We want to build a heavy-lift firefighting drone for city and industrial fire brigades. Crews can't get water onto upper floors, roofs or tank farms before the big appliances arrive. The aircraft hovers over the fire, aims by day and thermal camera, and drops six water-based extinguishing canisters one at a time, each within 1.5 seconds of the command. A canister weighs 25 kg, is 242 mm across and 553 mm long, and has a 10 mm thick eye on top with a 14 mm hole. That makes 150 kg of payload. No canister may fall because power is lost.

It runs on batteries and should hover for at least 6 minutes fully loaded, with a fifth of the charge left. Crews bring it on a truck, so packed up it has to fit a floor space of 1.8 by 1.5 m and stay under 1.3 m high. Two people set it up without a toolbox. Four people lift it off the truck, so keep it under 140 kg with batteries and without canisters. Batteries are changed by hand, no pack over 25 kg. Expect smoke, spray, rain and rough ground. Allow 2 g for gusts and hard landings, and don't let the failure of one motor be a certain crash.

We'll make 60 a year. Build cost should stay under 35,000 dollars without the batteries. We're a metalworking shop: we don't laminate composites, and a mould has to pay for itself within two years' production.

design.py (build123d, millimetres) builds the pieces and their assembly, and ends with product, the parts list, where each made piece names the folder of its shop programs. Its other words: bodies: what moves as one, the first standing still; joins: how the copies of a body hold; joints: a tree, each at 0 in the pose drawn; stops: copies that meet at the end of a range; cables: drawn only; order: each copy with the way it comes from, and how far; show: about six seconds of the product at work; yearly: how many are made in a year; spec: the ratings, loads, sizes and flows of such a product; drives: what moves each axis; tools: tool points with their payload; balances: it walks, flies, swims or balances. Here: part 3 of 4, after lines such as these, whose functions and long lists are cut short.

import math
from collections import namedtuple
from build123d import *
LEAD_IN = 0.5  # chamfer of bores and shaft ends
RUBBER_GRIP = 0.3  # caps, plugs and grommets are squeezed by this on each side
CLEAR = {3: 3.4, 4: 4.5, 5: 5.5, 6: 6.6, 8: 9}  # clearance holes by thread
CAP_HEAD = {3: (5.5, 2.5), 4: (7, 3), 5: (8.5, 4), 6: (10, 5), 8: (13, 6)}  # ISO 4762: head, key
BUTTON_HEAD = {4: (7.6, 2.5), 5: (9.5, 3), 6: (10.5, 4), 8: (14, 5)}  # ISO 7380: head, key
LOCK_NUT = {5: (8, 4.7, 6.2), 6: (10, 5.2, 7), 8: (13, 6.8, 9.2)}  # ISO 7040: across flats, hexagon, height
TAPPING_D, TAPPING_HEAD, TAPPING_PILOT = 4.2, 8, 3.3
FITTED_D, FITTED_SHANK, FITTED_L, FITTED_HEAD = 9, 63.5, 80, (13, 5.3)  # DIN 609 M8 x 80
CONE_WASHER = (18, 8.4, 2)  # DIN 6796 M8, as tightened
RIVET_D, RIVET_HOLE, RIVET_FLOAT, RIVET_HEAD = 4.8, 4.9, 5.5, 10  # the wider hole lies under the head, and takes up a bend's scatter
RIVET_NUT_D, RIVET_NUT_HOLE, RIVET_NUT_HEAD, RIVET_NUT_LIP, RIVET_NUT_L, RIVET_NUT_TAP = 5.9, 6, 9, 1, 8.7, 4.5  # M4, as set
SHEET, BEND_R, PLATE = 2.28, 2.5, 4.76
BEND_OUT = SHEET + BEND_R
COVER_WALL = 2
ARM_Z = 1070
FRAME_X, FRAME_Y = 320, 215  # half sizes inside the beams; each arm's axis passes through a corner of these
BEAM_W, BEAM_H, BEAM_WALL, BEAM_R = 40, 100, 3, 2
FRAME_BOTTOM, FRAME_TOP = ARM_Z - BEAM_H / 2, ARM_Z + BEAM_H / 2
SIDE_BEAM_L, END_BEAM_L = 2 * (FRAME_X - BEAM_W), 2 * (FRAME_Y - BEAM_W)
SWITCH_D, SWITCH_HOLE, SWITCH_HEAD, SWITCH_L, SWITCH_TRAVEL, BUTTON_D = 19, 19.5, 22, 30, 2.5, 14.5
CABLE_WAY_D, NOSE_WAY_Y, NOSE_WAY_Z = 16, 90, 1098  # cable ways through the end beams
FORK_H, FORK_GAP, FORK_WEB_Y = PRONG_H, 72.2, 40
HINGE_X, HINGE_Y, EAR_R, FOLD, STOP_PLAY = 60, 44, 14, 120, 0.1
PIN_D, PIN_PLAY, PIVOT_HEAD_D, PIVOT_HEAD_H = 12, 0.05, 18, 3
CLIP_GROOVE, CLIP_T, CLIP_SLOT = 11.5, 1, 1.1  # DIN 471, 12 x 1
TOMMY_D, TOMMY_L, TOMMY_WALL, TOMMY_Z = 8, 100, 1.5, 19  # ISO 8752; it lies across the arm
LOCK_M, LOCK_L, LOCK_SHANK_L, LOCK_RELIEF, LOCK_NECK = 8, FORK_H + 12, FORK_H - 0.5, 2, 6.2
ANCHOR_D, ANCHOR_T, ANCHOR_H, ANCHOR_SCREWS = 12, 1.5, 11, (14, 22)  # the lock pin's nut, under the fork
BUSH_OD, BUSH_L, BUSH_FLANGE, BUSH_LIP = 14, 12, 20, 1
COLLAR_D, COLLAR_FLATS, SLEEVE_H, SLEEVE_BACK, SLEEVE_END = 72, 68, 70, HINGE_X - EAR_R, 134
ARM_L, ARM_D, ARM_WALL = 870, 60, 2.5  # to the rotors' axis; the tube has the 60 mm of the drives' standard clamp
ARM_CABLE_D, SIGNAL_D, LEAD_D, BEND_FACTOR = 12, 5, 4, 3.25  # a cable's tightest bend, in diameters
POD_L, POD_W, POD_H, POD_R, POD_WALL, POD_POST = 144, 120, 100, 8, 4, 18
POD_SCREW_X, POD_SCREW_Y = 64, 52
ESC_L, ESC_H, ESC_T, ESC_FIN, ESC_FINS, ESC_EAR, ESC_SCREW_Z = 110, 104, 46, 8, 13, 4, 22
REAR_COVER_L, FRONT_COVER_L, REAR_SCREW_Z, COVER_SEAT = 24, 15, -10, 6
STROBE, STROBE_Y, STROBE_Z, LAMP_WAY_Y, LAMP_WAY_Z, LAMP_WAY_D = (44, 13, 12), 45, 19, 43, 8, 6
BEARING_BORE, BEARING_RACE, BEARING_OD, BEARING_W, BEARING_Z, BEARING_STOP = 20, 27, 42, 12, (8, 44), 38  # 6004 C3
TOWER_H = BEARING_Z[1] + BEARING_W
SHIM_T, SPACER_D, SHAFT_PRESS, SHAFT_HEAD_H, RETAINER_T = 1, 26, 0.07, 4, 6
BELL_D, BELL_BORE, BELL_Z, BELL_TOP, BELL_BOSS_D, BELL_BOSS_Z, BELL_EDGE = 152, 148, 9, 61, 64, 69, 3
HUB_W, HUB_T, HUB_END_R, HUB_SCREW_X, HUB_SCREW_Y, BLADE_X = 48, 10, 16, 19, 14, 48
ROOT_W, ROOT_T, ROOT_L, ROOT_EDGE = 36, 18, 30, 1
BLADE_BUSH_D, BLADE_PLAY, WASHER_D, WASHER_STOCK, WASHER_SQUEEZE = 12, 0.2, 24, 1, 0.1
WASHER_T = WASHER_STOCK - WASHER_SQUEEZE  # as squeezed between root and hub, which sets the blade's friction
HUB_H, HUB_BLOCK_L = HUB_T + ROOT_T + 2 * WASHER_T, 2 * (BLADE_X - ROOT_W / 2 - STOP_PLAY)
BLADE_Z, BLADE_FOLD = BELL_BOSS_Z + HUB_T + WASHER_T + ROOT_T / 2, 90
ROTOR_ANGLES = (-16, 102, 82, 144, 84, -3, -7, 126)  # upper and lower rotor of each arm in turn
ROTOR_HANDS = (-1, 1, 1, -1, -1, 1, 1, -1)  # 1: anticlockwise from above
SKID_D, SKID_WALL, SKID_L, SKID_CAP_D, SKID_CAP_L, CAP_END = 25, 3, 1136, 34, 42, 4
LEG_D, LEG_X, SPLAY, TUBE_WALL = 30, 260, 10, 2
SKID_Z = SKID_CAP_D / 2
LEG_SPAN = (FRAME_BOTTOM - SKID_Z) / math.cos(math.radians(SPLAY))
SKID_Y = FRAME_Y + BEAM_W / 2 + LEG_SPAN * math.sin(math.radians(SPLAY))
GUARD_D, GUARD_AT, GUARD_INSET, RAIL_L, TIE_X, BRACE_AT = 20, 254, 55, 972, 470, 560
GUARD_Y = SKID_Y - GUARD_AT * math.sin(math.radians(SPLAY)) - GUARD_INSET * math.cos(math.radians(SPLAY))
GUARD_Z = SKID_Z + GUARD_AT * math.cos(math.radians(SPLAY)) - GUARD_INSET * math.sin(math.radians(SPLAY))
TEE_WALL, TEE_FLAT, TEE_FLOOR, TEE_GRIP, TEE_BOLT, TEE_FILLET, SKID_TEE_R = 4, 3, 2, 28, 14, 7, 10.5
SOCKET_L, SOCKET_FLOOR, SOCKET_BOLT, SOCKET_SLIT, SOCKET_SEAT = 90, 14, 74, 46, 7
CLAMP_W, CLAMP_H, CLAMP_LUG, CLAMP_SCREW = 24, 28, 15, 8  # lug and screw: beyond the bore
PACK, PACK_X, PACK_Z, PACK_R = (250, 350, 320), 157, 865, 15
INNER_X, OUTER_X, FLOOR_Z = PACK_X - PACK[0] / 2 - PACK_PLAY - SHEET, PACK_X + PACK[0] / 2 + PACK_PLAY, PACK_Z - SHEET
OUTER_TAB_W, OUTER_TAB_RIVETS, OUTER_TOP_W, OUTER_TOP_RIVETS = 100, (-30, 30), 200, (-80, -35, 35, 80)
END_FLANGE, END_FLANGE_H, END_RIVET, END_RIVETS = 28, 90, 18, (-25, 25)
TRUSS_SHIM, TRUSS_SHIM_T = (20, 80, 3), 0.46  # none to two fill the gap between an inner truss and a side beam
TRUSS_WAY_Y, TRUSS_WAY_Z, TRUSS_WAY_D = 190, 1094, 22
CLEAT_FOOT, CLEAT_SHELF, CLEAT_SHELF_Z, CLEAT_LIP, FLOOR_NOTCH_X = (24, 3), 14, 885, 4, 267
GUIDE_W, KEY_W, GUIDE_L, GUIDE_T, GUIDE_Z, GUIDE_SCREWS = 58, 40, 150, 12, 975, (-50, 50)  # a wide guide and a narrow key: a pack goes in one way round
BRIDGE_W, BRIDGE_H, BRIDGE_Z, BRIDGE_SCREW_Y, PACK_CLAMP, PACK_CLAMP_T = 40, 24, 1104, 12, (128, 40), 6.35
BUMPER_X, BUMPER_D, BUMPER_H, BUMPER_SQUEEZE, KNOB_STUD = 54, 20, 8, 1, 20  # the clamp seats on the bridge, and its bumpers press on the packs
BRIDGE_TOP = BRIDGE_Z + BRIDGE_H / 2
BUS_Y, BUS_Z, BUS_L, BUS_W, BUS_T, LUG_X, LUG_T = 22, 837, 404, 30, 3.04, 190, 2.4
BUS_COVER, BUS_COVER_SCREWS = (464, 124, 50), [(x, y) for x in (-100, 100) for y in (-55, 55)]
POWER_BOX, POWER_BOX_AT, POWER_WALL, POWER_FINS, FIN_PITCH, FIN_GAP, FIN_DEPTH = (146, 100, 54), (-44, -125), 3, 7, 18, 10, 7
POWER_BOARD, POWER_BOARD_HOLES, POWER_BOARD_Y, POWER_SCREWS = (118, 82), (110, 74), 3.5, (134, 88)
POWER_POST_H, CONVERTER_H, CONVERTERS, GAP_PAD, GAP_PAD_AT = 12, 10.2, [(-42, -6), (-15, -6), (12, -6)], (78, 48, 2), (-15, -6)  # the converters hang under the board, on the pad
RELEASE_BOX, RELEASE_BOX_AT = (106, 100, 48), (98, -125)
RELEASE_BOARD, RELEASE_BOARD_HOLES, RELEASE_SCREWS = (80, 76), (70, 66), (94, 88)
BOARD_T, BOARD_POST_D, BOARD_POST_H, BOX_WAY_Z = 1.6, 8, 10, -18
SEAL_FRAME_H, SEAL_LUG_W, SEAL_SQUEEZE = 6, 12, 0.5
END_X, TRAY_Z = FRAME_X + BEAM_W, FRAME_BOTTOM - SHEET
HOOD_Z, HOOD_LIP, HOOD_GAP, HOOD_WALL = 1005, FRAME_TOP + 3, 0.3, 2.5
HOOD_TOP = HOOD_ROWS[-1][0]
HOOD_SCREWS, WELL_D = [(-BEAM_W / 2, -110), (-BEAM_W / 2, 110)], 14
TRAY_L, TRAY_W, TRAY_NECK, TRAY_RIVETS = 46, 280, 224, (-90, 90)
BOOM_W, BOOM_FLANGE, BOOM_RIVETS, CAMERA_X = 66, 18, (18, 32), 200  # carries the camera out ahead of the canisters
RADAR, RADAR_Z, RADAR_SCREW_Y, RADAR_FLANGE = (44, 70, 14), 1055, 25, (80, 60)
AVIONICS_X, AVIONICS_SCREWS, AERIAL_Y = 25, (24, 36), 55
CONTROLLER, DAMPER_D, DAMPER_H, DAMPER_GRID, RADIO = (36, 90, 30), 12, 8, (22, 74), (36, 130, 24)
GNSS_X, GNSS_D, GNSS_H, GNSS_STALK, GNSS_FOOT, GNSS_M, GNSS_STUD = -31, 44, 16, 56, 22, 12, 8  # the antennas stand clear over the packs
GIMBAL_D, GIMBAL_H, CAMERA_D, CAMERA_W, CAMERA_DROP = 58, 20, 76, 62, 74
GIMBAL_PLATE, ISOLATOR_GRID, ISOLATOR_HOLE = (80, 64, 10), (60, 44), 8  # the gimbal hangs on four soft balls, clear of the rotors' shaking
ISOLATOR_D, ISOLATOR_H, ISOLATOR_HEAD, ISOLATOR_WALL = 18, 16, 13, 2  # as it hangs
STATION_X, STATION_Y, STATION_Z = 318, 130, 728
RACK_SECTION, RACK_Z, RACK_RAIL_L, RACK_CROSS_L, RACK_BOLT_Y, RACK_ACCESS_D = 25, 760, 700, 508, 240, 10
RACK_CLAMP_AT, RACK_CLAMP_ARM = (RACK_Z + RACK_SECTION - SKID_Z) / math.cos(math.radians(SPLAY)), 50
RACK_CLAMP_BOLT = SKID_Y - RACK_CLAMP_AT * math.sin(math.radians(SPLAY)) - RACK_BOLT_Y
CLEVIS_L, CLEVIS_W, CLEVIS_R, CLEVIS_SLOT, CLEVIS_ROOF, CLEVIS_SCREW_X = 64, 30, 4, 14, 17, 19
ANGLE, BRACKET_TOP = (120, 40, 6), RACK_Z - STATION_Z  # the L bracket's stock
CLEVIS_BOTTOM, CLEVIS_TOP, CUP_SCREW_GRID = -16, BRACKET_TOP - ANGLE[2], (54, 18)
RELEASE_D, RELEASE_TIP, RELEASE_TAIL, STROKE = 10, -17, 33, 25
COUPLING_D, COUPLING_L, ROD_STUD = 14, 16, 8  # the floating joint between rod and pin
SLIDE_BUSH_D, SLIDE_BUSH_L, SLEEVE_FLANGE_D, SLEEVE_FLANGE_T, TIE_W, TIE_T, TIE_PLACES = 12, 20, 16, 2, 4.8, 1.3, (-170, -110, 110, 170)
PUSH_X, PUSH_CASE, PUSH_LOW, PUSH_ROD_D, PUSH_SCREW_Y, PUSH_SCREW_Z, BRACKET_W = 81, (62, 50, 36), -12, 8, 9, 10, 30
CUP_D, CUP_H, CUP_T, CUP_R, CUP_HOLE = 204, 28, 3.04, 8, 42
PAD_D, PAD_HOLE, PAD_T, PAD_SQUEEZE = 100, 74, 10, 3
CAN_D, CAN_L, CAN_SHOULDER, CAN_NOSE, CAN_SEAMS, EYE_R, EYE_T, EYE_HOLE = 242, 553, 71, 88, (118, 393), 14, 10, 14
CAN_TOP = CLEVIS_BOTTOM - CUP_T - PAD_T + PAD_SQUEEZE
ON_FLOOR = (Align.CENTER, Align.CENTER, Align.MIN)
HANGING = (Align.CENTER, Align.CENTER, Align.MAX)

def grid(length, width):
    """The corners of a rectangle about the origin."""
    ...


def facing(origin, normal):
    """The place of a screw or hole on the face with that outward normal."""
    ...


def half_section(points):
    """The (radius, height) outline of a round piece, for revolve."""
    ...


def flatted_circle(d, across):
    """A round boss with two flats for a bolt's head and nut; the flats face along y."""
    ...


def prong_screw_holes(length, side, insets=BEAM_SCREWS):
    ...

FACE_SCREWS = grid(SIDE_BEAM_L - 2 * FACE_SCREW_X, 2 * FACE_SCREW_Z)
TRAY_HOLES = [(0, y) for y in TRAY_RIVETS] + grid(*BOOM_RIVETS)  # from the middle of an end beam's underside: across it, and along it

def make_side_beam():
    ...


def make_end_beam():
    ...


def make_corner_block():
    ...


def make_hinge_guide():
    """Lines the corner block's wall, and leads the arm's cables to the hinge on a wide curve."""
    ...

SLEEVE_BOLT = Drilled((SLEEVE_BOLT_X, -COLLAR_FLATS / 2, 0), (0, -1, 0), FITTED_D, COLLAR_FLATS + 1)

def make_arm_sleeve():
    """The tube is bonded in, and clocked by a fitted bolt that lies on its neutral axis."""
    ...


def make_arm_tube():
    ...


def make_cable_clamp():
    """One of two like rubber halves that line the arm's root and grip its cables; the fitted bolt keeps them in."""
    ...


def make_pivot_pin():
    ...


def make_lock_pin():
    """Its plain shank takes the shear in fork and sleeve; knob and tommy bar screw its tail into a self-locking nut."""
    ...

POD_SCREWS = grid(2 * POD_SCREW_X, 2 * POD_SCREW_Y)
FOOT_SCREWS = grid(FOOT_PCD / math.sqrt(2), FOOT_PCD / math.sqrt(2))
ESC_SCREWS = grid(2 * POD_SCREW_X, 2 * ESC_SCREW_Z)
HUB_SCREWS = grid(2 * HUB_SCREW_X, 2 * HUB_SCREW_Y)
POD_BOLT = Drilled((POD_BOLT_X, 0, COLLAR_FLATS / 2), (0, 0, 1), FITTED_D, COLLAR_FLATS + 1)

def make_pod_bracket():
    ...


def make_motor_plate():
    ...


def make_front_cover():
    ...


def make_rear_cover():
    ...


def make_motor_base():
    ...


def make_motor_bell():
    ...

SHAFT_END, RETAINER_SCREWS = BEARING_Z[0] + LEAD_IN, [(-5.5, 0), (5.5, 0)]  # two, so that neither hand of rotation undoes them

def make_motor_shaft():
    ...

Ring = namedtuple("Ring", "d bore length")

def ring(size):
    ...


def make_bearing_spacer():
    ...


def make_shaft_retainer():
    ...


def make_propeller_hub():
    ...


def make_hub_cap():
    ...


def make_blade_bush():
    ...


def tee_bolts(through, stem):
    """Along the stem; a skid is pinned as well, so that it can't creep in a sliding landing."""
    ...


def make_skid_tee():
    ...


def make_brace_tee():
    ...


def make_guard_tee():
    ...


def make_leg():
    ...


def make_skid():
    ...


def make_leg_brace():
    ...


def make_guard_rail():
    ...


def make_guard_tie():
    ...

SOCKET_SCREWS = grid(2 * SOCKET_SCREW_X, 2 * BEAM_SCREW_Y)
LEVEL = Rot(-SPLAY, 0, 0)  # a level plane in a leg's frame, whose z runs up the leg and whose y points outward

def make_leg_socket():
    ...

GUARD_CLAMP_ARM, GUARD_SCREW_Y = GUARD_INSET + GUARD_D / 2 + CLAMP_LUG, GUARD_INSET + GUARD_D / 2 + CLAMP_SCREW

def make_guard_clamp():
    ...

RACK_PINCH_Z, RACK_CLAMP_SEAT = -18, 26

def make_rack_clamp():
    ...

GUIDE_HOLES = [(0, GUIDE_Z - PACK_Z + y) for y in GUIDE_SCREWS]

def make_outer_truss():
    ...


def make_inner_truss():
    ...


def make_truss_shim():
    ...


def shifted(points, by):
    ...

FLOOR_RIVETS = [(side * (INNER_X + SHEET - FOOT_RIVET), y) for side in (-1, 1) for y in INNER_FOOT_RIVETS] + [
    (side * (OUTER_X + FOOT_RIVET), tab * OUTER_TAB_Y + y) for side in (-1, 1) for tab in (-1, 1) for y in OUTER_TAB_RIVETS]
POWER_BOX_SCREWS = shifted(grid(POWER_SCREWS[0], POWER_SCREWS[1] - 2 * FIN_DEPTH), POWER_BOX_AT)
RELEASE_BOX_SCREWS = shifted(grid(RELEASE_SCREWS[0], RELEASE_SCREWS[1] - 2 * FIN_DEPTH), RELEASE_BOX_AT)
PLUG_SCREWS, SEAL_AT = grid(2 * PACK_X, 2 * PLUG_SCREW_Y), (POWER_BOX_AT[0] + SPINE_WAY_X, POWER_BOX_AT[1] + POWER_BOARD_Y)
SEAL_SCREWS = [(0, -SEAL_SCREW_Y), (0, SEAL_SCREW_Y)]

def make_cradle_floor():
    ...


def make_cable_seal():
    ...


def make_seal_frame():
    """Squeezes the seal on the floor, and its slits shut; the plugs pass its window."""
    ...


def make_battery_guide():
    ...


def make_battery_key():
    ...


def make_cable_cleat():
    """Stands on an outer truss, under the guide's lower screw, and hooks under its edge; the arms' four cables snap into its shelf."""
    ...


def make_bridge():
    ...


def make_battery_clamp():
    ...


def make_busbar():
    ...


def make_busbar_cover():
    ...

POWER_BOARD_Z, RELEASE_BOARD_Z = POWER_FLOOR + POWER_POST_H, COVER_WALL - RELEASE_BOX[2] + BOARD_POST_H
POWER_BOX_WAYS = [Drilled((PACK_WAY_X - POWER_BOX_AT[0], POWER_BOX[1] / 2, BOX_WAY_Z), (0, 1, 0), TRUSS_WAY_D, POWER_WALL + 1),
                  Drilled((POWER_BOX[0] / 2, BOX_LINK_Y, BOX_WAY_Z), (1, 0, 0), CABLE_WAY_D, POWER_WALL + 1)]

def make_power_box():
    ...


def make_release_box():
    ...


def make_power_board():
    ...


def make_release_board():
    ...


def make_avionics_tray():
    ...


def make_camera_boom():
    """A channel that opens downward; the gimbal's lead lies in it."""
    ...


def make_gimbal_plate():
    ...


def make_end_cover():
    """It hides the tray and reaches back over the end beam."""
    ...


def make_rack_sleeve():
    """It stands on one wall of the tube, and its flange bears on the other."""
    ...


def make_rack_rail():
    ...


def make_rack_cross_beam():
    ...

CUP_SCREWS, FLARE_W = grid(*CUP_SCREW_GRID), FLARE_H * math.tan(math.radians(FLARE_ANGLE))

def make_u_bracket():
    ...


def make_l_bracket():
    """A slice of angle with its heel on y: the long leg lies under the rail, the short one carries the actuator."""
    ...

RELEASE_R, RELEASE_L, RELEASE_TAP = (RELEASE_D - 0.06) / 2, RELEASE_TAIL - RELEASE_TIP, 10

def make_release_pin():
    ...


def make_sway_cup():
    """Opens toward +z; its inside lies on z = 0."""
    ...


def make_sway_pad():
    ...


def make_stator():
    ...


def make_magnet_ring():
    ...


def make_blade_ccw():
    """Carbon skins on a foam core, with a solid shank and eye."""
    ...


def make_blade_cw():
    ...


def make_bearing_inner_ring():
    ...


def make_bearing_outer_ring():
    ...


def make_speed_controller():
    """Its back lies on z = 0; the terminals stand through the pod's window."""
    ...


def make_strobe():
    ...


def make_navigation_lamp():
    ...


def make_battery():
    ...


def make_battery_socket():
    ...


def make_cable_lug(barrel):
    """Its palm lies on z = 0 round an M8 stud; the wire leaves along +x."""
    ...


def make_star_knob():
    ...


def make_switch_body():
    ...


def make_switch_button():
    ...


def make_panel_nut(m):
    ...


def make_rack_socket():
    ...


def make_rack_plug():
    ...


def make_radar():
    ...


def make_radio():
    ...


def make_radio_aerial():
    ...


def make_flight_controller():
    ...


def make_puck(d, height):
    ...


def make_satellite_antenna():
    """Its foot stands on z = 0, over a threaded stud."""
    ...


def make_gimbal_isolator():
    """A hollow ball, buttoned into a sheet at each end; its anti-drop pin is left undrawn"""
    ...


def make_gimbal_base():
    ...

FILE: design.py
def make_gimbal_yoke():
    with BuildPart() as yoke:
        with Locations((0, 0, -GIMBAL_H - 0.2)):
            Cylinder(10, 10.2, align=ON_FLOOR)
            Cylinder(GIMBAL_D / 2, 12, align=HANGING)
        with BuildSketch(Plane.XZ):
            with Locations((0, 6 - GIMBAL_H / 2 - CAMERA_DROP / 2 - 9)):
                SlotCenterToCenter(CAMERA_DROP - GIMBAL_H - 6, 36, rotation=90)
            with Locations((0, -GIMBAL_H - 0.2)):
                Rectangle(GIMBAL_D, GIMBAL_D, align=(Align.CENTER, Align.MIN), mode=Mode.SUBTRACT)
        extrude(amount=CAMERA_W / 2 + 10, both=True)
        with Locations((0, 0, -GIMBAL_H - 12.2)):
            Box(CAMERA_D, CAMERA_W + 0.2, 2 * CAMERA_D, align=HANGING, mode=Mode.SUBTRACT)
        with Locations(facing((0, 0, -CAMERA_DROP), (0, 1, 0))):
            Hole(8.05, CAMERA_W / 2 + 6)
    return yoke.part


def make_camera():
    with BuildPart() as camera:
        Sphere(CAMERA_D / 2)
        Box(CAMERA_D - 12, CAMERA_W, 2 * CAMERA_D, mode=Mode.INTERSECT)
        Cylinder(8, CAMERA_W + 11, rotation=(90, 0, 0))
        for y, d in ((-8, 18), (11, 12)):  # day and thermal lenses
            with Locations(facing((CAMERA_D / 2 - 6, y, 0), (1, 0, 0))):
                Hole(d / 2, 2)
    return camera.part


ROD_START, ROD_END = RELEASE_TAIL + COUPLING_L, PUSH_X + 28


def make_push_rod_case():
    length, width, height = PUSH_CASE
    with BuildPart() as case:
        with BuildSketch(Plane.YZ.offset(PUSH_X)):
            with Locations((0, PUSH_LOW + height / 2)):
                RectangleRounded(width, height, 5)
        extrude(amount=length)
        with Locations(facing((PUSH_X, 0, 0), (-1, 0, 0))):
            Hole(PUSH_ROD_D / 2 + 0.05, ROD_END + STROKE - PUSH_X)
        with Locations(*[facing((PUSH_X, side * PUSH_SCREW_Y, PUSH_SCREW_Z), (-1, 0, 0)) for side in (-1, 1)]):
            Hole(3 / 2, 8)
        with BuildSketch(Plane.YZ.offset(PUSH_X + length)):  # a hexagon key winds the rod by hand
            RegularPolygon(5 / 2, 6, major_radius=False)
        extrude(amount=-6, mode=Mode.SUBTRACT)
    return case.part


def make_push_rod():
    with BuildPart() as rod:
        with Locations(facing((ROD_START, 0, 0), (1, 0, 0))):
            Cylinder(PUSH_ROD_D / 2, ROD_END - ROD_START, align=ON_FLOOR)
            Cylinder(5 / 2, ROD_STUD, align=HANGING)
    return rod.part


def make_floating_joint():
    """A stud below z = 0, a tapped hole on top, and a ball between them."""
    with BuildPart() as coupling:
        with BuildSketch():
            add(flatted_circle(COUPLING_D, COUPLING_D - 2))
        extrude(amount=COUPLING_L)
        Cylinder(5 / 2, ROD_STUD, align=HANGING)
        with Locations((0, 0, COUPLING_L)):
            Hole(5 / 2, ROD_STUD + 1)
    return coupling.part


def make_canister():
    """Hangs by its eye on a pin along x through the origin."""
    r, tip = CAN_D / 2, CAN_TOP - CAN_L
    with BuildPart() as can:
        with BuildSketch(Plane.XZ) as section:
            Polygon((0, CAN_TOP), (0, tip - 6), (r, tip + CAN_NOSE), (r, CAN_TOP), align=None)
            mirror(about=Plane.YZ)
            fillet([v for v in section.vertices() if abs(v.X) > 1 and v.Y > tip + 2 * CAN_NOSE], CAN_SHOULDER)
            fillet([v for v in section.vertices() if abs(v.X) > 1 and v.Y < tip + 2 * CAN_NOSE], CAN_SHOULDER)
            fillet(section.vertices().group_by(Axis.Y)[0], CAN_SHOULDER * 0.8)
            with Locations(*[(r, CAN_TOP - seam) for seam in CAN_SEAMS]):
                Rectangle(4, 4, mode=Mode.SUBTRACT)
            split(bisect_by=Plane.YZ)
        revolve(axis=Axis.Z)
        with BuildSketch(Plane.YZ):
            Circle(EYE_R)
            Rectangle(2 * EYE_R, -CAN_TOP, align=(Align.CENTER, Align.MAX))
            with Locations((0, RELEASE_R - EYE_HOLE / 2)):
                Circle(EYE_HOLE / 2, mode=Mode.SUBTRACT)
        extrude(amount=EYE_T / 2, both=True)
    return can.part


def make_skid_cap():
    with BuildPart() as cap:
        with Locations((0, 0, CAP_END)):
            Cylinder(SKID_CAP_D / 2, SKID_CAP_L, align=HANGING)
        fillet(cap.edges(), 3)
        Cylinder(SKID_D / 2 - RUBBER_GRIP, SKID_CAP_L, align=HANGING, mode=Mode.SUBTRACT)
    return cap.part


def make_rail_plug():
    with BuildPart() as plug:
        add(make_puck(GUARD_D, CAP_END))
        Cylinder(GUARD_D / 2 - TUBE_WALL + RUBBER_GRIP, 12, align=HANGING)
    return plug.part


def make_grommet(hole):
    with BuildPart() as grommet:
        Cylinder(hole / 2 + 2.5, 1.5, align=ON_FLOOR)
        Cylinder(hole / 2 + RUBBER_GRIP, 5, align=HANGING)
        Hole(hole / 2 - 1.5)
    return grommet.part


def make_hinge_bush():
    with BuildPart() as bush:
        Cylinder(BUSH_FLANGE / 2, BUSH_LIP, align=ON_FLOOR)
        Cylinder(BUSH_OD / 2, BUSH_L - BUSH_LIP, align=HANGING)
        Hole(PIN_D / 2)
    return bush.part


def make_circlip():
    with BuildPart() as clip:
        with BuildSketch():
            with Locations((0, 0.4)):
                Circle(CLIP_GROOVE / 2 + 1.5)
            with Locations((0, -7)):
                RectangleRounded(10, 4, 1)
            Circle(CLIP_GROOVE / 2, mode=Mode.SUBTRACT)
            Rectangle(3.3, PIN_D, align=(Align.CENTER, Align.MAX), mode=Mode.SUBTRACT)
        extrude(amount=CLIP_T)
    return clip.part


def make_anchor_nut():
    """Its plate lies on z = 0, with the lug along x."""
    with BuildPart() as nut:
        with BuildSketch():
            Circle(ANCHOR_D / 2 + 2)
            SlotCenterPoint((ANCHOR_SCREWS[1] / 2, 0), (ANCHOR_SCREWS[1], 0), 9)
        extrude(amount=ANCHOR_T)
        Cylinder(ANCHOR_D / 2, ANCHOR_H, align=ON_FLOOR)
        Hole(LOCK_M / 2)
        with Locations(*[(x, 0) for x in ANCHOR_SCREWS]):
            Hole(CLEAR[3] / 2)
    return nut.part


def make_bumper():
    with BuildPart() as bumper:
        Cone(0.42 * BUMPER_D, BUMPER_D / 2, BUMPER_H, align=HANGING)
    return bumper.part


def make_gap_pad():
    with BuildPart() as pad:
        Box(*GAP_PAD, align=ON_FLOOR)
    return pad.part


def make_tommy_bar():
    """A slotted spring pin along z."""
    with BuildPart() as pin:
        Cylinder(TOMMY_D / 2, TOMMY_L)
        chamfer(pin.edges().filter_by(GeomType.CIRCLE), TOMMY_WALL / 2)
        Hole(TOMMY_D / 2 - TOMMY_WALL)
        Box(TOMMY_D, 1, TOMMY_L, align=(Align.MIN, Align.CENTER, Align.CENTER), mode=Mode.SUBTRACT)
    return pin.part


def make_fitted_bolt():
    flats, head = FITTED_HEAD
    with BuildPart() as bolt:
        revolve(half_section([(0, -FITTED_L), (8 / 2 - LEAD_IN, -FITTED_L), (8 / 2, LEAD_IN - FITTED_L), (8 / 2, -FITTED_SHANK - LEAD_IN), (FITTED_D / 2, -FITTED_SHANK),
                              (FITTED_D / 2, 0), (0, 0)]), Axis.Z)
        with BuildSketch():
            RegularPolygon(flats / 2, 6, major_radius=False)
        extrude(amount=head)
    return bolt.part


def make_cable_tie():
    """Round a rack rail along x and the cables on its -y side."""
    width = RACK_SECTION + 4.4
    with BuildPart() as tie:
        with BuildSketch(Plane.YZ):
            with Locations(((RACK_SECTION - width) / 2, 0)):
                RectangleRounded(width + 2 * TIE_T, RACK_SECTION + 2 * TIE_T, BEAM_R + TIE_T)
                RectangleRounded(width, RACK_SECTION, BEAM_R, mode=Mode.SUBTRACT)
        extrude(amount=TIE_W / 2, both=True)
        with Locations((0, -8, RACK_SECTION / 2)):
            Box(7.9, 8, 5.6, align=ON_FLOOR)
    return tie.part


def make_rivet_nut():
    r, bulge, neck, tap = RIVET_NUT_HOLE / 2, 1.35 * RIVET_NUT_HOLE / 2, 4.7 / 2, RIVET_NUT_TAP - RIVET_NUT_L
    with BuildPart() as nut:
        revolve(half_section([(neck, RIVET_NUT_LIP), (RIVET_NUT_HEAD / 2, RIVET_NUT_LIP), (RIVET_NUT_HEAD / 2, 0), (r, 0), (r, -BEAM_WALL), (bulge, -BEAM_WALL),
                              (bulge, tap), (RIVET_NUT_D / 2, tap), (RIVET_NUT_D / 2, -RIVET_NUT_L), (2, -RIVET_NUT_L), (2, tap), (neck, tap)]), Axis.Z)
    return nut.part


def make_blind_rivet(grip):
    with BuildPart() as rivet:
        r = RIVET_D / 2
        revolve(half_section([(0, 2), (r, 1.7), (RIVET_HEAD / 2, 0.7), (RIVET_HEAD / 2, 0), (r, 0),
                              (r, -grip), (3.5, -grip), (3.5, -grip - 2), (r, -grip - RIVET_D), (0, -grip - RIVET_D)]), Axis.Z)
    return rivet.part


def socket_screw(m, length, head, key):
    with BuildPart() as screw:
        revolve(half_section([(0, -length), (m / 2 - 0.5, -length), (m / 2, 0.5 - length), (m / 2, 0), *head, (0, head[-1][1])]), Axis.Z)
        with BuildSketch(Plane.XY.offset(head[-1][1])):
            RegularPolygon(key / 2, 6, major_radius=False)
        extrude(amount=-0.55 * head[-1][1], mode=Mode.SUBTRACT)
    return screw.part


def make_cap_screw(m, length):
    d, key = CAP_HEAD[m]
    return socket_screw(m, length, [(d / 2, 0), (d / 2, 0.9 * m), (0.45 * d, m)], key)


def make_button_screw(m, length):
    d, key = BUTTON_HEAD[m]
    return socket_screw(m, length, [(d / 2, 0), (d / 2, 0.08 * m), (0.45 * d, 0.22 * m), (0.6 * key, 0.55 * m)], key)


def make_tapping_screw(d, length):
    r = TAPPING_HEAD / TAPPING_D * d / 2
    with BuildPart() as screw:
        revolve(half_section([(0, -length), (0.1 * d, -length), (d / 2, 0.8 * d - length), (d / 2, 0), (r, 0), (r, 0.45 * d), (0.65 * r, 0.8 * d), (0, 0.8 * d)]), Axis.Z)
        with Locations((0, 0, 0.8 * d)):
            Box(d, d / 5, 0.4 * d, align=HANGING, mode=Mode.SUBTRACT)
            Box(d / 5, d, 0.4 * d, align=HANGING, mode=Mode.SUBTRACT)
    return screw.part


def make_lock_nut(m):
    flats, hexagon, height = LOCK_NUT[m]
    with BuildPart() as nut:
        with BuildSketch():
            RegularPolygon(flats / 2, 6, major_radius=False)
        extrude(amount=hexagon)
        Cylinder(0.46 * flats, height, align=ON_FLOOR)
        Hole(m / 2)
    return nut.part


# ---------------------------------------------------------------- places
AS_IS, FLIP, HALF_TURN = Location(), Rot(180, 0, 0), Rot(0, 0, 180)
UP, DOWN = (0, 0, 1), (0, 0, -1)
TWINS = [AS_IS, HALF_TURN]  # far and near side, or nose and tail


def set_on(origin, x_dir, z_dir):
    return Location(Plane(origin, x_dir=x_dir, z_dir=z_dir))


def each(frames, *places):
    """Every place in every frame, frame by frame."""
    return [frame * place for frame in frames for place in places]


def heads(points, z, normal=UP):
    return [facing((x, y, z), normal) for x, y in points]


def nuts(bolts, grip):
    return each(bolts, facing((0, 0, -grip), DOWN))


SIDE_BEAMS = each(TWINS, Pos(0, FRAME_Y + BEAM_W / 2, ARM_Z))
END_BEAMS = each(TWINS, Location((FRAME_X + BEAM_W / 2, 0, ARM_Z), (0, 0, 90)))

SWITCHES = each(TWINS, facing((0, FRAME_Y + BEAM_WALL, ARM_Z), (0, 1, 0)))
TOP_SCREWS = each(SIDE_BEAMS, *[Pos(hole.at) for hole in prong_screw_holes(SIDE_BEAM_L, 1)]) + each(END_BEAMS, *[Pos(hole.at) for hole in prong_screw_holes(END_BEAM_L, 1)])
BOTTOM_SCREWS = each(END_BEAMS, *[facing(hole.at, DOWN) for hole in prong_screw_holes(END_BEAM_L, -1)])
FACE_SCREW_HEADS = each(SIDE_BEAMS, *[facing((x, BEAM_W / 2, z), (0, 1, 0)) for x, z in FACE_SCREWS])

ARM_ANGLES, CORNERS = (45, 135, 225, 315), ((1, 1), (-1, 1), (-1, -1), (1, -1))
ARMS = [Location((x * FRAME_X, y * FRAME_Y, ARM_Z), (0, 0, angle)) for angle, (x, y) in zip(ARM_ANGLES, CORNERS)]
PIVOTS, LOCKS = each(ARMS, Pos(HINGE_X, HINGE_Y, FORK_H / 2)), each(ARMS, Pos(HINGE_X, -HINGE_Y, FORK_H / 2))
ANCHORS = each(LOCKS, set_on((0, 0, -FORK_H), (0, 1, 0), DOWN))
HINGE_BUSHES = each(ARMS, *[facing((HINGE_X, y, side * SLEEVE_H / 2), (0, 0, side)) for side in (1, -1) for y in (HINGE_Y, -HINGE_Y)])
ARM_BOLTS = each(ARMS, facing(SLEEVE_BOLT.at, SLEEVE_BOLT.normal), Pos(ARM_L, 0, 0) * Pos(POD_BOLT.at))
PODS = each(ARMS, Pos(ARM_L, 0, 0))
HALF_PODS = each(PODS, AS_IS, FLIP)  # the upper and the lower drive of each arm
MOTORS = each(HALF_PODS, Pos(0, 0, POD_H / 2 + PLATE))
BEARINGS = each(MOTORS, *[Pos(0, 0, z) for z in BEARING_Z])
CONTROLLERS = each(HALF_PODS, set_on((0, POD_W / 2, 0), (1, 0, 0), (0, 1, 0)))
FRONT_COVERS, REAR_COVERS = (each(PODS, set_on((end * POD_L / 2, 0, 0), UP, (end, 0, 0))) for end in (1, -1))
ROTORS = [Pos(motor.position) * Rot(0, 0, angle) * (AS_IS, FLIP)[i % 2] for i, (motor, angle) in enumerate(zip(MOTORS, ROTOR_ANGLES))]
BLADE_BOLTS = each(ROTORS, Pos(BLADE_X, 0, 0), HALF_TURN * Pos(BLADE_X, 0, 0))
BLADES = [bolt * Pos(0, 0, BLADE_Z) * (AS_IS, FLIP)[k // 2 % 2] for k, bolt in enumerate(BLADE_BOLTS)]
HUB_FACE, CAP_TOP = BELL_BOSS_Z + HUB_T, BELL_BOSS_Z + HUB_H + PLATE

LADDERS = each(TWINS, Location((0, SKID_Y, SKID_Z), (SPLAY, 0, 0)))  # the plane of each side's legs
LEGS = each(LADDERS, Pos(-LEG_X, 0, 0), Pos(LEG_X, 0, 0))
LEG_SOCKETS, GUARD_CLAMPS, RACK_CLAMPS = (each(LEGS, Pos(0, 0, along)) for along in (LEG_SPAN, GUARD_AT, RACK_CLAMP_AT))
LENGTHWISE = set_on((0, 0, 0), (0, 1, 0), (1, 0, 0))  # a tube along x, with its holes along y
SKID_TEES = each(LEGS, set_on((0, 0, 0), UP, (-1, 0, 0)))
BRACE_TEES = each(LADDERS, Pos(-LEG_X, 0, BRACE_AT), Pos(LEG_X, 0, BRACE_AT) * HALF_TURN)
GUARD_TEES = each(TWINS, *[set_on((TIE_X, side * GUARD_Y, GUARD_Z), (0, -side, 0), (-side, 0, 0)) for side in (1, -1)])
SKIDS, RAILS = each(LADDERS, LENGTHWISE), each(LADDERS, Pos(0, -GUARD_INSET, GUARD_AT) * LENGTHWISE)


def tee_heads(through, stem):
    return [facing((x, stem / 2 + TEE_FLAT, 0), (0, 1, 0)) for x in tee_bolts(through, stem)]


LEG_BOLTS = each(LEG_SOCKETS, facing((LEG_D / 2 + TEE_FLAT, 0, -SOCKET_BOLT), (1, 0, 0))) + each(SKID_TEES, *tee_heads(SKID_D, LEG_D))
TEE_BOLTS = each(BRACE_TEES, *tee_heads(LEG_D, GUARD_D)) + each(GUARD_TEES, *tee_heads(GUARD_D, GUARD_D))
PINCH = facing((CLAMP_W / 2, LEG_D / 2 + CLAMP_SCREW, 0), (1, 0, 0))
RACK_BOLTS = each(RACK_CLAMPS, LEVEL * facing((0, -RACK_CLAMP_BOLT, -RACK_CLAMP_SEAT), DOWN))
RAIL_BOLTS = heads(grid(2 * LEG_X, 2 * STATION_Y), RACK_Z + 2 * RACK_SECTION + SLEEVE_FLANGE_T)
RACK_SLEEVES = (heads(grid(2 * LEG_X, 2 * STATION_Y) + grid(2 * LEG_X, 2 * RACK_BOLT_Y), RACK_Z + RACK_SECTION + TUBE_WALL)
                + heads(grid(2 * LEG_X, 2 * STATION_Y), RACK_Z + RACK_SECTION - TUBE_WALL, DOWN))
STATIONS = each(TWINS, Pos(-STATION_X, STATION_Y, STATION_Z) * HALF_TURN, Pos(0, STATION_Y, STATION_Z), Pos(STATION_X, STATION_Y, STATION_Z))

INNER_TRUSSES, OUTER_TRUSSES = (each(TWINS, set_on((x, 0, PACK_Z), (0, 1, 0), (1, 0, 0))) for x in (INNER_X, OUTER_X))
INNER_GUIDES, OUTER_GUIDES = each(INNER_TRUSSES, Pos(0, GUIDE_Z - PACK_Z, SHEET)), each(OUTER_TRUSSES, Pos(0, GUIDE_Z - PACK_Z, -GUIDE_T))
GUIDES, KEYS = [INNER_GUIDES[0], OUTER_GUIDES[1]], [OUTER_GUIDES[0], INNER_GUIDES[1]]  # each pack has its guide toward the tail, its key toward the nose
CLEATS = each(OUTER_TRUSSES, Pos(*GUIDE_HOLES[0], SHEET))
GUIDE_HEADS = each(INNER_TRUSSES, *heads(GUIDE_HOLES, 0, DOWN)) + each(OUTER_TRUSSES, Pos(*GUIDE_HOLES[1], SHEET))
TRUSS_SHIMS = each(TWINS, *[set_on((side * (INNER_X + END_RIVET), FRAME_Y, ARM_Z), (1, 0, 0), (0, -1, 0)) for side in (-1, 1)])
TRUSS_GROMMETS = each(INNER_TRUSSES, *heads([(y, TRUSS_WAY_Z - PACK_Z) for y in (-TRUSS_WAY_Y, TRUSS_WAY_Y)], SHEET))
BEAM_GROMMETS = each(END_BEAMS, *[facing((x, y, NOSE_WAY_Z - ARM_Z), (0, y, 0)) for x, y in grid(2 * NOSE_WAY_Y, BEAM_W)])
PACKS = [Pos(side * PACK_X, 0, PACK_Z) for side in (1, -1)]
BUS_UNDER, CONE_T = BUS_Z - BUS_T, CONE_WASHER[2]
LUG_JOINTS = [Location((end * LUG_X, side * BUS_Y, 0), (0, 0, 90 - 90 * end)) for side in (1, -1) for end in (1, -1)]  # plus bar, then minus bar
LUG_BOLTS = each(LUG_JOINTS, facing((0, 0, BUS_UNDER - LUG_T - CONE_T), DOWN))
STUD_NUTS = heads(grid(2 * PACK_X, 2 * BUS_Y), BUS_UNDER - CONE_T, DOWN)
CONE_WASHERS = each(LUG_BOLTS, Pos(0, 0, -CONE_T), Pos(0, 0, -2 * (CONE_T + LUG_T) - BUS_T)) + each(STUD_NUTS, Pos(0, 0, -CONE_T))
POWER_BOX_PLACE, RELEASE_BOX_PLACE = Pos(*POWER_BOX_AT, FLOOR_Z), Pos(*RELEASE_BOX_AT, FLOOR_Z)
POWER_BOARD_PLACE, RELEASE_BOARD_PLACE = POWER_BOX_PLACE * Pos(0, POWER_BOARD_Y, POWER_BOARD_Z), RELEASE_BOX_PLACE * Pos(0, 0, RELEASE_BOARD_Z)
BOX_GROMMETS = [POWER_BOX_PLACE * facing(hole.at, hole.normal) for hole in POWER_BOX_WAYS]
RACK_SOCKET = RELEASE_BOX_PLACE * facing((RELEASE_BOX[0] / 2, 0, BOX_WAY_Z), (1, 0, 0))
TRAYS, BATTERY_KNOB = each(TWINS, Pos(END_X, 0, TRAY_Z)), Pos(0, 0, BRIDGE_TOP + PACK_CLAMP_T)
HOOD_NUTS = each(TRAYS, *heads(HOOD_SCREWS, FRAME_TOP - TRAY_Z))
NOSE, TAIL = each(TRAYS, Pos(AVIONICS_X, 0, 0))
GIMBAL_Z = -2 * SHEET - ISOLATOR_H
BOOM, GIMBAL_PLACE = TRAYS[0] * Pos(0, 0, -SHEET), TRAYS[0] * Pos(CAMERA_X, 0, GIMBAL_Z)
ANTENNAS = each(TRAYS, Pos(GNSS_X, 0, HOOD_TOP - TRAY_Z))
RADARS = each(TRAYS, set_on((TRAY_L + BEND_OUT, 0, RADAR_Z - TRAY_Z), UP, (1, 0, 0)))
FRAME_RIVETS = each(TWINS, *heads([(FRAME_X + BEAM_W / 2, y) for y in OUTER_TOP_RIVETS], FRAME_TOP + SHEET))
TRUSS_RIVETS = each(TRUSS_SHIMS, *heads([(0, z) for z in END_RIVETS], TRUSS_SHIM_T + SHEET))
TRAY_HEADS = heads(shifted(TRAY_HOLES, (-BEAM_W / 2, 0)), 0, DOWN)
TRAY_RIVET_PLACES, BOOM_RIVET_PLACES = each(TRAYS[:1], *TRAY_HEADS[:2]) + each(TRAYS[1:], *TRAY_HEADS), each([BOOM], *TRAY_HEADS[2:])
SEAL_PLACE = Pos(*SEAL_AT, PACK_Z)

if __name__ == "__main__":
    side_beam, end_beam, corner_block = make_side_beam(), make_end_beam(), make_corner_block()
    arm_sleeve, arm_tube, pivot_pin, lock_pin = make_arm_sleeve(), make_arm_tube(), make_pivot_pin(), make_lock_pin()
    hinge_guide, cable_clamp = make_hinge_guide(), make_cable_clamp()
    pod_bracket, motor_plate, front_cover, rear_cover = make_pod_bracket(), make_motor_plate(), make_front_cover(), make_rear_cover()
    motor_base, motor_bell, motor_shaft = make_motor_base(), make_motor_bell(), make_motor_shaft()
    bearing_spacer, shaft_retainer = make_bearing_spacer(), make_shaft_retainer()
    propeller_hub, hub_cap, blade_bush = make_propeller_hub(), make_hub_cap(), make_blade_bush()
    leg, skid, leg_brace, guard_rail, guard_tie = make_leg(), make_skid(), make_leg_brace(), make_guard_rail(), make_guard_tie()
    skid_tee, brace_tee, guard_tee = make_skid_tee(), make_brace_tee(), make_guard_tee()
    leg_socket, guard_clamp, rack_clamp = make_leg_socket(), make_guard_clamp(), make_rack_clamp()
    inner_truss, outer_truss, cradle_floor, battery_guide = make_inner_truss(), make_outer_truss(), make_cradle_floor(), make_battery_guide()
    bridge, battery_clamp, busbar, busbar_cover = make_bridge(), make_battery_clamp(), make_busbar(), make_busbar_cover()
    power_box, release_box, power_board, release_board = make_power_box(), make_release_box(), make_power_board(), make_release_board()
    avionics_tray, end_cover, cable_cleat, cable_seal = make_avionics_tray(), make_end_cover(), make_cable_cleat(), make_cable_seal()
    battery_key, truss_shim, seal_frame, camera_boom = make_battery_key(), make_truss_shim(), make_seal_frame(), make_camera_boom()
    gimbal_plate, gimbal_isolator = make_gimbal_plate(), make_gimbal_isolator()
    rack_rail, rack_cross_beam, u_bracket, l_bracket = make_rack_rail(), make_rack_cross_beam(), make_u_bracket(), make_l_bracket()
    release_pin, sway_cup, sway_pad, rack_sleeve = make_release_pin(), make_sway_cup(), make_sway_pad(), make_rack_sleeve()

    stator, magnet_ring, inner_ring, outer_ring = make_stator(), make_magnet_ring(), make_bearing_inner_ring(), make_bearing_outer_ring()
    speed_controller, strobe, navigation_lamp = make_speed_controller(), make_strobe(), make_navigation_lamp()
    battery, battery_socket, star_knob, canister = make_battery(), make_battery_socket(), make_star_knob(), make_canister()
    blade_ccw, blade_cw, arm_lug, cone_washer = make_blade_ccw(), make_blade_cw(), make_cable_lug(ARM_CABLE_D), ring(Ring(*CONE_WASHER))
    tommy_bar, fitted_bolt, floating_joint = make_tommy_bar(), make_fitted_bolt(), make_floating_joint()
    switch_body, switch_button, switch_nut = make_switch_body(), make_switch_button(), make_panel_nut(SWITCH_D)
    rack_socket, rack_plug, socket_nut = make_rack_socket(), make_rack_plug(), make_panel_nut(CABLE_WAY_D)
    radar, radio, radio_aerial, flight_controller = make_radar(), make_radio(), make_radio_aerial(), make_flight_controller()
    damper, satellite_antenna, antenna_nut = make_puck(DAMPER_D, DAMPER_H), make_satellite_antenna(), make_panel_nut(GNSS_M)
    gimbal_base, gimbal_yoke, camera, push_rod_case, push_rod = make_gimbal_base(), make_gimbal_yoke(), make_camera(), make_push_rod_case(), make_push_rod()
    skid_cap, rail_plug, hinge_bush, circlip = make_skid_cap(), make_rail_plug(), make_hinge_bush(), make_circlip()
    shim, friction_washer = ring(Ring(SPACER_D, BEARING_BORE, SHIM_T)), ring(Ring(WASHER_D, BLADE_BUSH_D, WASHER_T))
    anchor_nut, bumper, gap_pad, cable_tie, rivet_nut = make_anchor_nut(), make_bumper(), make_gap_pad(), make_cable_tie(), make_rivet_nut()
    slide_bush = ring(Ring(SLIDE_BUSH_D, RELEASE_D, SLIDE_BUSH_L))
    grommet, truss_grommet = make_grommet(CABLE_WAY_D), make_grommet(TRUSS_WAY_D)
    floor_rivet, frame_rivet = make_blind_rivet(2 * SHEET), make_blind_rivet(SHEET + BEAM_WALL)
    truss_rivet, boom_rivet = make_blind_rivet(SHEET + TRUSS_SHIM_T + BEAM_WALL), make_blind_rivet(2 * SHEET + BEAM_WALL)
    cap = {size: make_cap_screw(*size) for size in ((3, 8), (3, 12), (4, 12), (5, 16), (5, 20), (5, 25), (5, 35), (5, 45),
                                                    (6, 16), (6, 20), (6, 45), (6, 65), (8, 25))}
    button = {size: make_button_screw(*size) for size in ((4, 10), (4, 12), (5, 12), (5, 16), (6, 12), (6, 16), (8, 35))}
    tapping = {size: make_tapping_screw(*size) for size in ((2.9, 9.5), (4.2, 13), (4.2, 16))}
    lock_nut = {m: make_lock_nut(m) for m in LOCK_NUT}

    assembly = Compound(children=[
        *[place * side_beam for place in SIDE_BEAMS],  # Side beam
        *[place * end_beam for place in END_BEAMS],  # End beam
        *[place * corner_block for place in ARMS],  # Corner block
        *[place * button[6, 12] for place in TOP_SCREWS + BOTTOM_SCREWS],  # Frame screw
        *[place * button[5, 12] for place in FACE_SCREW_HEADS],  # Beam face screw
        *[place * hinge_guide for place in ARMS],  # Hinge guide
        *[place * switch_body for place in SWITCHES],  # Switch body
        *[place * switch_button for place in SWITCHES],  # Switch button
        *[place * switch_nut for place in nuts(SWITCHES, BEAM_WALL)],  # Switch nut
        *[place * arm_sleeve for place in ARMS],  # Arm sleeve
        *[place * hinge_bush for place in HINGE_BUSHES],  # Hinge bush
        *[place * pivot_pin for place in PIVOTS],  # Pivot pin
        *[place * circlip for place in nuts(PIVOTS, FORK_H)],  # Circlip
        *[place * lock_pin for place in LOCKS],  # Lock pin
        *[place * tommy_bar for place in each(LOCKS, set_on((0, 0, TOMMY_Z), DOWN, (0, 1, 0)))],  # Tommy bar
        *[place * anchor_nut for place in ANCHORS],  # Anchor nut
        *[place * cap[3, 8] for place in each(ANCHORS, *heads([(x, 0) for x in ANCHOR_SCREWS], ANCHOR_T))],  # Anchor nut screw
        *[place * arm_tube for place in each(ARMS, set_on((0, 0, 0), UP, (1, 0, 0)))],  # Arm tube
        *[place * cable_clamp for place in each(ARMS, AS_IS, FLIP)],  # Cable clamp
        *[place * fitted_bolt for place in ARM_BOLTS],  # Arm bolt
        *[place * lock_nut[8] for place in nuts(ARM_BOLTS, COLLAR_FLATS)],  # Arm nut
        *[place * pod_bracket for place in PODS],  # Pod bracket
        *[place * motor_plate for place in each(MOTORS, Pos(0, 0, -PLATE))],  # Motor plate
        *[place * button[6, 16] for place in each(MOTORS, *heads(POD_SCREWS, 0))],  # Plate screw
        *[place * speed_controller for place in CONTROLLERS],  # Speed controller
        *[place * cap[4, 12] for place in each(CONTROLLERS, *heads(ESC_SCREWS, ESC_EAR))],  # Controller screw
        *[place * front_cover for place in FRONT_COVERS],  # Front cover
        *[place * rear_cover for place in REAR_COVERS],  # Rear cover
        *[place * cap[4, 12] for place in each(FRONT_COVERS, *heads([(0, -POD_SCREW_Y), (0, POD_SCREW_Y)], COVER_SEAT))],  # Front cover screw
        *[place * cap[4, 12] for place in each(REAR_COVERS, *heads([(REAR_SCREW_Z, -POD_SCREW_Y), (REAR_SCREW_Z, POD_SCREW_Y)], COVER_SEAT))],  # Rear cover screw
        *[place * navigation_lamp for place in each(FRONT_COVERS, Pos(0, 0, FRONT_COVER_L))],  # Navigation lamp
        *[place * strobe for place in each(REAR_COVERS, Pos(STROBE_Z, -STROBE_Y, REAR_COVER_L), Pos(STROBE_Z, STROBE_Y, REAR_COVER_L))],  # Strobe
        *[place * motor_base for place in MOTORS],  # Motor base
        *[place * cap[6, 16] for place in each(MOTORS, *heads(FOOT_SCREWS, -PLATE, DOWN))],  # Foot screw
        *[place * stator for place in MOTORS],  # Stator
        *[place * outer_ring for place in BEARINGS],  # Bearing outer ring
        *[place * inner_ring for place in BEARINGS],  # Bearing inner ring
        *[place * bearing_spacer for place in each(ROTORS, Pos(0, 0, BEARING_Z[0] + BEARING_W))],  # Bearing spacer
        *[place * shim for place in each(ROTORS, Pos(0, 0, TOWER_H))],  # Shim
        *[place * motor_shaft for place in ROTORS],  # Motor shaft
        *[place * shaft_retainer for place in each(ROTORS, Pos(0, 0, BEARING_Z[0] - RETAINER_T))],  # Shaft retainer
        *[place * button[5, 16] for place in each(ROTORS, *heads(RETAINER_SCREWS, BEARING_Z[0] - RETAINER_T, DOWN))],  # Retainer screw
        *[place * motor_bell for place in ROTORS],  # Motor bell
        *[place * magnet_ring for place in ROTORS],  # Magnet ring
        *[place * propeller_hub for place in each(ROTORS, Pos(0, 0, BELL_BOSS_Z))],  # Propeller hub
        *[place * hub_cap for place in each(ROTORS, Pos(0, 0, CAP_TOP - PLATE))],  # Hub cap
        *[place * cap[6, 45] for place in each(ROTORS, *heads(HUB_SCREWS, CAP_TOP))],  # Hub screw
        *[place * button[8, 35] for place in each(BLADE_BOLTS, Pos(0, 0, CAP_TOP))],  # Blade bolt
        *[place * blade_bush for place in each(BLADE_BOLTS, Pos(0, 0, HUB_FACE))],  # Blade bush
        *[place * friction_washer for place in each(BLADE_BOLTS, Pos(0, 0, HUB_FACE), Pos(0, 0, HUB_FACE + WASHER_T + ROOT_T))],  # Friction washer
        *[place * blade_ccw for k, place in enumerate(BLADES) if ROTOR_HANDS[k // 2] > 0],  # Blade ccw
        *[place * blade_cw for k, place in enumerate(BLADES) if ROTOR_HANDS[k // 2] < 0],  # Blade cw
        *[place * leg_socket for place in LEG_SOCKETS],  # Leg socket
        *[place * cap[6, 20] for place in each(each(LEG_SOCKETS, LEVEL), *heads(SOCKET_SCREWS, -SOCKET_SEAT, DOWN))],  # Leg socket screw
        *[place * leg for place in LEGS],  # Leg
        *[place * skid_tee for place in SKID_TEES],  # Skid tee
        *[place * skid for place in SKIDS],  # Skid
        *[place * skid_cap for place in each(SKIDS, Pos(0, 0, SKID_L / 2), FLIP * Pos(0, 0, SKID_L / 2))],  # Skid cap
        *[place * cap[5, 45] for place in LEG_BOLTS],  # Leg bolt
        *[place * lock_nut[5] for place in nuts(LEG_BOLTS, LEG_D + 2 * TEE_FLAT)],  # Leg nut
        *[place * brace_tee for place in BRACE_TEES],  # Brace tee
        *[place * leg_brace for place in each(LADDERS, Pos(0, 0, BRACE_AT) * LENGTHWISE)],  # Leg brace
        *[place * guard_clamp for place in GUARD_CLAMPS],  # Guard clamp
        *[place * cap[5, 20] for place in each(GUARD_CLAMPS, PINCH)],  # Guard pinch screw
        *[place * cap[5, 25] for place in each(GUARD_CLAMPS, Pos(0, -GUARD_SCREW_Y, CLAMP_H / 2))],  # Rail pinch screw
        *[place * guard_rail for place in RAILS],  # Guard rail
        *[place * rail_plug for place in each(RAILS, Pos(0, 0, RAIL_L / 2), FLIP * Pos(0, 0, RAIL_L / 2))],  # Rail plug
        *[place * guard_tee for place in GUARD_TEES],  # Guard tee
        *[place * guard_tie for place in each(TWINS, set_on((TIE_X, 0, GUARD_Z), UP, (0, 1, 0)))],  # Guard tie
        *[place * cap[5, 35] for place in TEE_BOLTS],  # Tee bolt
        *[place * lock_nut[5] for place in nuts(TEE_BOLTS, GUARD_D + 2 * TEE_FLAT)],  # Tee nut
        *[place * rack_clamp for place in RACK_CLAMPS],  # Rack clamp
        *[place * cap[6, 20] for place in each(RACK_CLAMPS, Pos(0, 0, RACK_PINCH_Z) * PINCH)],  # Rack pinch screw
        *[place * rack_cross_beam for place in each(TWINS, Location((LEG_X, 0, RACK_Z + 1.5 * RACK_SECTION), (0, 0, 90)))],  # Rack cross beam
        *[place * rack_rail for place in each(TWINS, Pos(0, STATION_Y, RACK_Z + RACK_SECTION / 2))],  # Rack rail
        *[place * rack_sleeve for place in RACK_SLEEVES],  # Rack sleeve
        *[place * cap[6, 65] for place in RAIL_BOLTS + RACK_BOLTS],  # Rack bolt
        *[place * lock_nut[6] for place in nuts(RAIL_BOLTS, 2 * (RACK_SECTION + SLEEVE_FLANGE_T)) + nuts(RACK_BOLTS, RACK_CLAMP_SEAT + RACK_SECTION + SLEEVE_FLANGE_T)],  # Rack nut
        *[place * u_bracket for place in STATIONS],  # U bracket
        *[place * slide_bush for place in each(STATIONS, *[facing((side * CLEVIS_SLOT / 2, 0, 0), (side, 0, 0)) for side in (1, -1)])],  # Slide bush
        *[place * l_bracket for place in each(STATIONS, Location((PUSH_X, 0, BRACKET_TOP), (0, 180, 0)))],  # L bracket
        *[place * cap[5, 16] for place in each(STATIONS, *heads([(-CLEVIS_SCREW_X, 0), (CLEVIS_SCREW_X, 0)], BRACKET_TOP + TUBE_WALL))],  # Station screw
        *[place * push_rod_case for place in STATIONS],  # Actuator case
        *[place * push_rod for place in STATIONS],  # Actuator rod
        *[place * cap[3, 12] for place in each(STATIONS, *[facing((PUSH_X - ANGLE[2], y, PUSH_SCREW_Z), (-1, 0, 0)) for y in (-PUSH_SCREW_Y, PUSH_SCREW_Y)])],  # Actuator screw
        *[place * floating_joint for place in each(STATIONS, set_on((RELEASE_TAIL, 0, 0), UP, (1, 0, 0)))],  # Floating joint
        *[place * release_pin for place in each(STATIONS, facing((RELEASE_TAIL, 0, 0), (-1, 0, 0)))],  # Release pin
        *[place * sway_cup for place in each(STATIONS, Pos(0, 0, CLEVIS_BOTTOM - CUP_T) * FLIP)],  # Sway cup
        *[place * button[4, 12] for place in each(STATIONS, *heads(CUP_SCREWS, CLEVIS_BOTTOM - CUP_T, DOWN))],  # Cup screw
        *[place * sway_pad for place in each(STATIONS, Pos(0, 0, CLEVIS_BOTTOM - CUP_T - PAD_T))],  # Sway pad
        *[place * canister for place in STATIONS],  # Canister
        *[place * cable_tie for place in each(TWINS, *[Pos(x, STATION_Y, RACK_Z + RACK_SECTION / 2) for x in TIE_PLACES])],  # Cable tie
        Pos(0, 0, FLOOR_Z) * cradle_floor,  # Cradle floor-1
        *[place * inner_truss for place in INNER_TRUSSES],  # Inner truss
        *[place * outer_truss for place in OUTER_TRUSSES],  # Outer truss
        *[place * floor_rivet for place in heads(FLOOR_RIVETS, FLOOR_Z, DOWN)],  # Floor rivet
        *[place * frame_rivet for place in FRAME_RIVETS + TRAY_RIVET_PLACES],  # Frame rivet
        *[place * truss_shim for place in TRUSS_SHIMS],  # Truss shim
        *[place * truss_rivet for place in TRUSS_RIVETS],  # Truss rivet
        *[place * battery_guide for place in GUIDES],  # Battery guide
        *[place * battery_key for place in KEYS],  # Battery key
        *[place * tapping[4.2, 13] for place in GUIDE_HEADS],  # Guide screw
        *[place * cable_cleat for place in CLEATS],  # Cable cleat
        *[place * tapping[4.2, 16] for place in each(CLEATS, Pos(0, 0, CLEAT_FOOT[1]))],  # Cleat screw
        *[place * truss_grommet for place in TRUSS_GROMMETS + BOX_GROMMETS[:1]],  # Truss grommet
        *[place * grommet for place in BEAM_GROMMETS + BOX_GROMMETS[1:] + [NOSE * Pos(0, 0, SHEET)]],  # Grommet
        Pos(0, 0, BRIDGE_Z) * bridge,  # Bridge-1
        *[place * button[5, 12] for place in each(INNER_TRUSSES, *heads([(y, BRIDGE_Z - PACK_Z) for y in (-BRIDGE_SCREW_Y, BRIDGE_SCREW_Y)], SHEET))],  # Bridge screw
        *[place * battery for place in PACKS],  # Battery
        Pos(0, 0, BRIDGE_TOP) * battery_clamp,  # Battery clamp-1
        *[Pos(side * BUMPER_X, 0, BRIDGE_TOP) * bumper for side in (1, -1)],  # Bumper
        BATTERY_KNOB * star_knob,  # Star knob-1
        *[place * battery_socket for place in PACKS],  # Battery socket
        *[place * button[5, 12] for place in heads(PLUG_SCREWS, FLOOR_Z, DOWN)],  # Battery socket screw
        *[Pos(0, side * BUS_Y, BUS_UNDER) * busbar for side in (1, -1)],  # Busbar
        *[place * arm_lug for place in each(LUG_JOINTS, Pos(0, 0, BUS_Z), Pos(0, 0, BUS_UNDER) * FLIP)],  # Arm cable lug
        *[place * cap[8, 25] for place in LUG_BOLTS],  # Lug bolt
        *[place * lock_nut[8] for place in nuts(LUG_BOLTS, BUS_T + 2 * (LUG_T + CONE_T))],  # Lug nut
        *[place * cone_washer for place in CONE_WASHERS],  # Conical washer
        *[place * lock_nut[8] for place in STUD_NUTS],  # Stud nut

        SEAL_PLACE * cable_seal,  # Cable seal-1
        SEAL_PLACE * seal_frame,  # Seal frame-1
        *[SEAL_PLACE * place * tapping[4.2, 13] for place in heads(SEAL_SCREWS, SEAL_FRAME_H)],  # Seal screw
        Pos(0, 0, FLOOR_Z) * busbar_cover,  # Busbar cover-1
        POWER_BOX_PLACE * power_box,  # Power box-1
        POWER_BOARD_PLACE * Pos(*GAP_PAD_AT, -POWER_POST_H) * gap_pad,  # Gap pad-1
        POWER_BOARD_PLACE * power_board,  # Power board-1
        *[POWER_BOARD_PLACE * place * cap[3, 8] for place in heads(grid(*POWER_BOARD_HOLES), BOARD_T)],  # Power board screw
        *[place * button[4, 10] for place in heads(POWER_BOX_SCREWS, PACK_Z)],  # Power box screw
        RELEASE_BOX_PLACE * release_box,  # Release box-1
        RELEASE_BOARD_PLACE * release_board,  # Release board-1
        *[RELEASE_BOARD_PLACE * place * tapping[2.9, 9.5] for place in heads(grid(*RELEASE_BOARD_HOLES), BOARD_T)],  # Release board screw
        *[place * tapping[4.2, 13] for place in heads(BUS_COVER_SCREWS + RELEASE_BOX_SCREWS, PACK_Z)],  # Tub screw
        RACK_SOCKET * rack_socket,  # Rack socket-1
        RACK_SOCKET * facing((0, 0, -COVER_WALL), DOWN) * socket_nut,  # Rack socket nut-1
        RACK_SOCKET * Pos(0, 0, 3) * rack_plug,  # Rack plug-1
        *[place * avionics_tray for place in TRAYS],  # Avionics tray
        *[place * end_cover for place in each(TWINS, Pos(END_X, 0, HOOD_Z))],  # End cover
        *[place * rivet_nut for place in HOOD_NUTS],  # Rivet nut
        *[place * button[4, 12] for place in each(HOOD_NUTS, Pos(0, 0, RIVET_NUT_LIP + COVER_WALL))],  # End cover screw
        *[place * radar for place in RADARS],  # Radar
        *[place * button[4, 10] for place in each(RADARS, *heads([(0, -RADAR_SCREW_Y), (0, RADAR_SCREW_Y)], -SHEET, DOWN))],  # Radar screw
        *[place * satellite_antenna for place in ANTENNAS],  # Satellite antenna
        *[place * antenna_nut for place in nuts(ANTENNAS, HOOD_WALL)],  # Antenna nut
        *[NOSE * place * damper for place in heads(grid(*DAMPER_GRID), SHEET)],  # Damper
        NOSE * Pos(0, 0, SHEET + DAMPER_H) * flight_controller,  # Flight controller-1
        BOOM * camera_boom,  # Camera boom-1
        *[place * boom_rivet for place in BOOM_RIVET_PLACES],  # Boom rivet
        *[GIMBAL_PLACE * place * gimbal_isolator for place in heads(grid(*ISOLATOR_GRID), SHEET + ISOLATOR_H / 2)],  # Gimbal isolator
        GIMBAL_PLACE * gimbal_plate,  # Gimbal plate-1
        GIMBAL_PLACE * gimbal_base,  # Gimbal base-1
        GIMBAL_PLACE * gimbal_yoke,  # Gimbal yoke-1
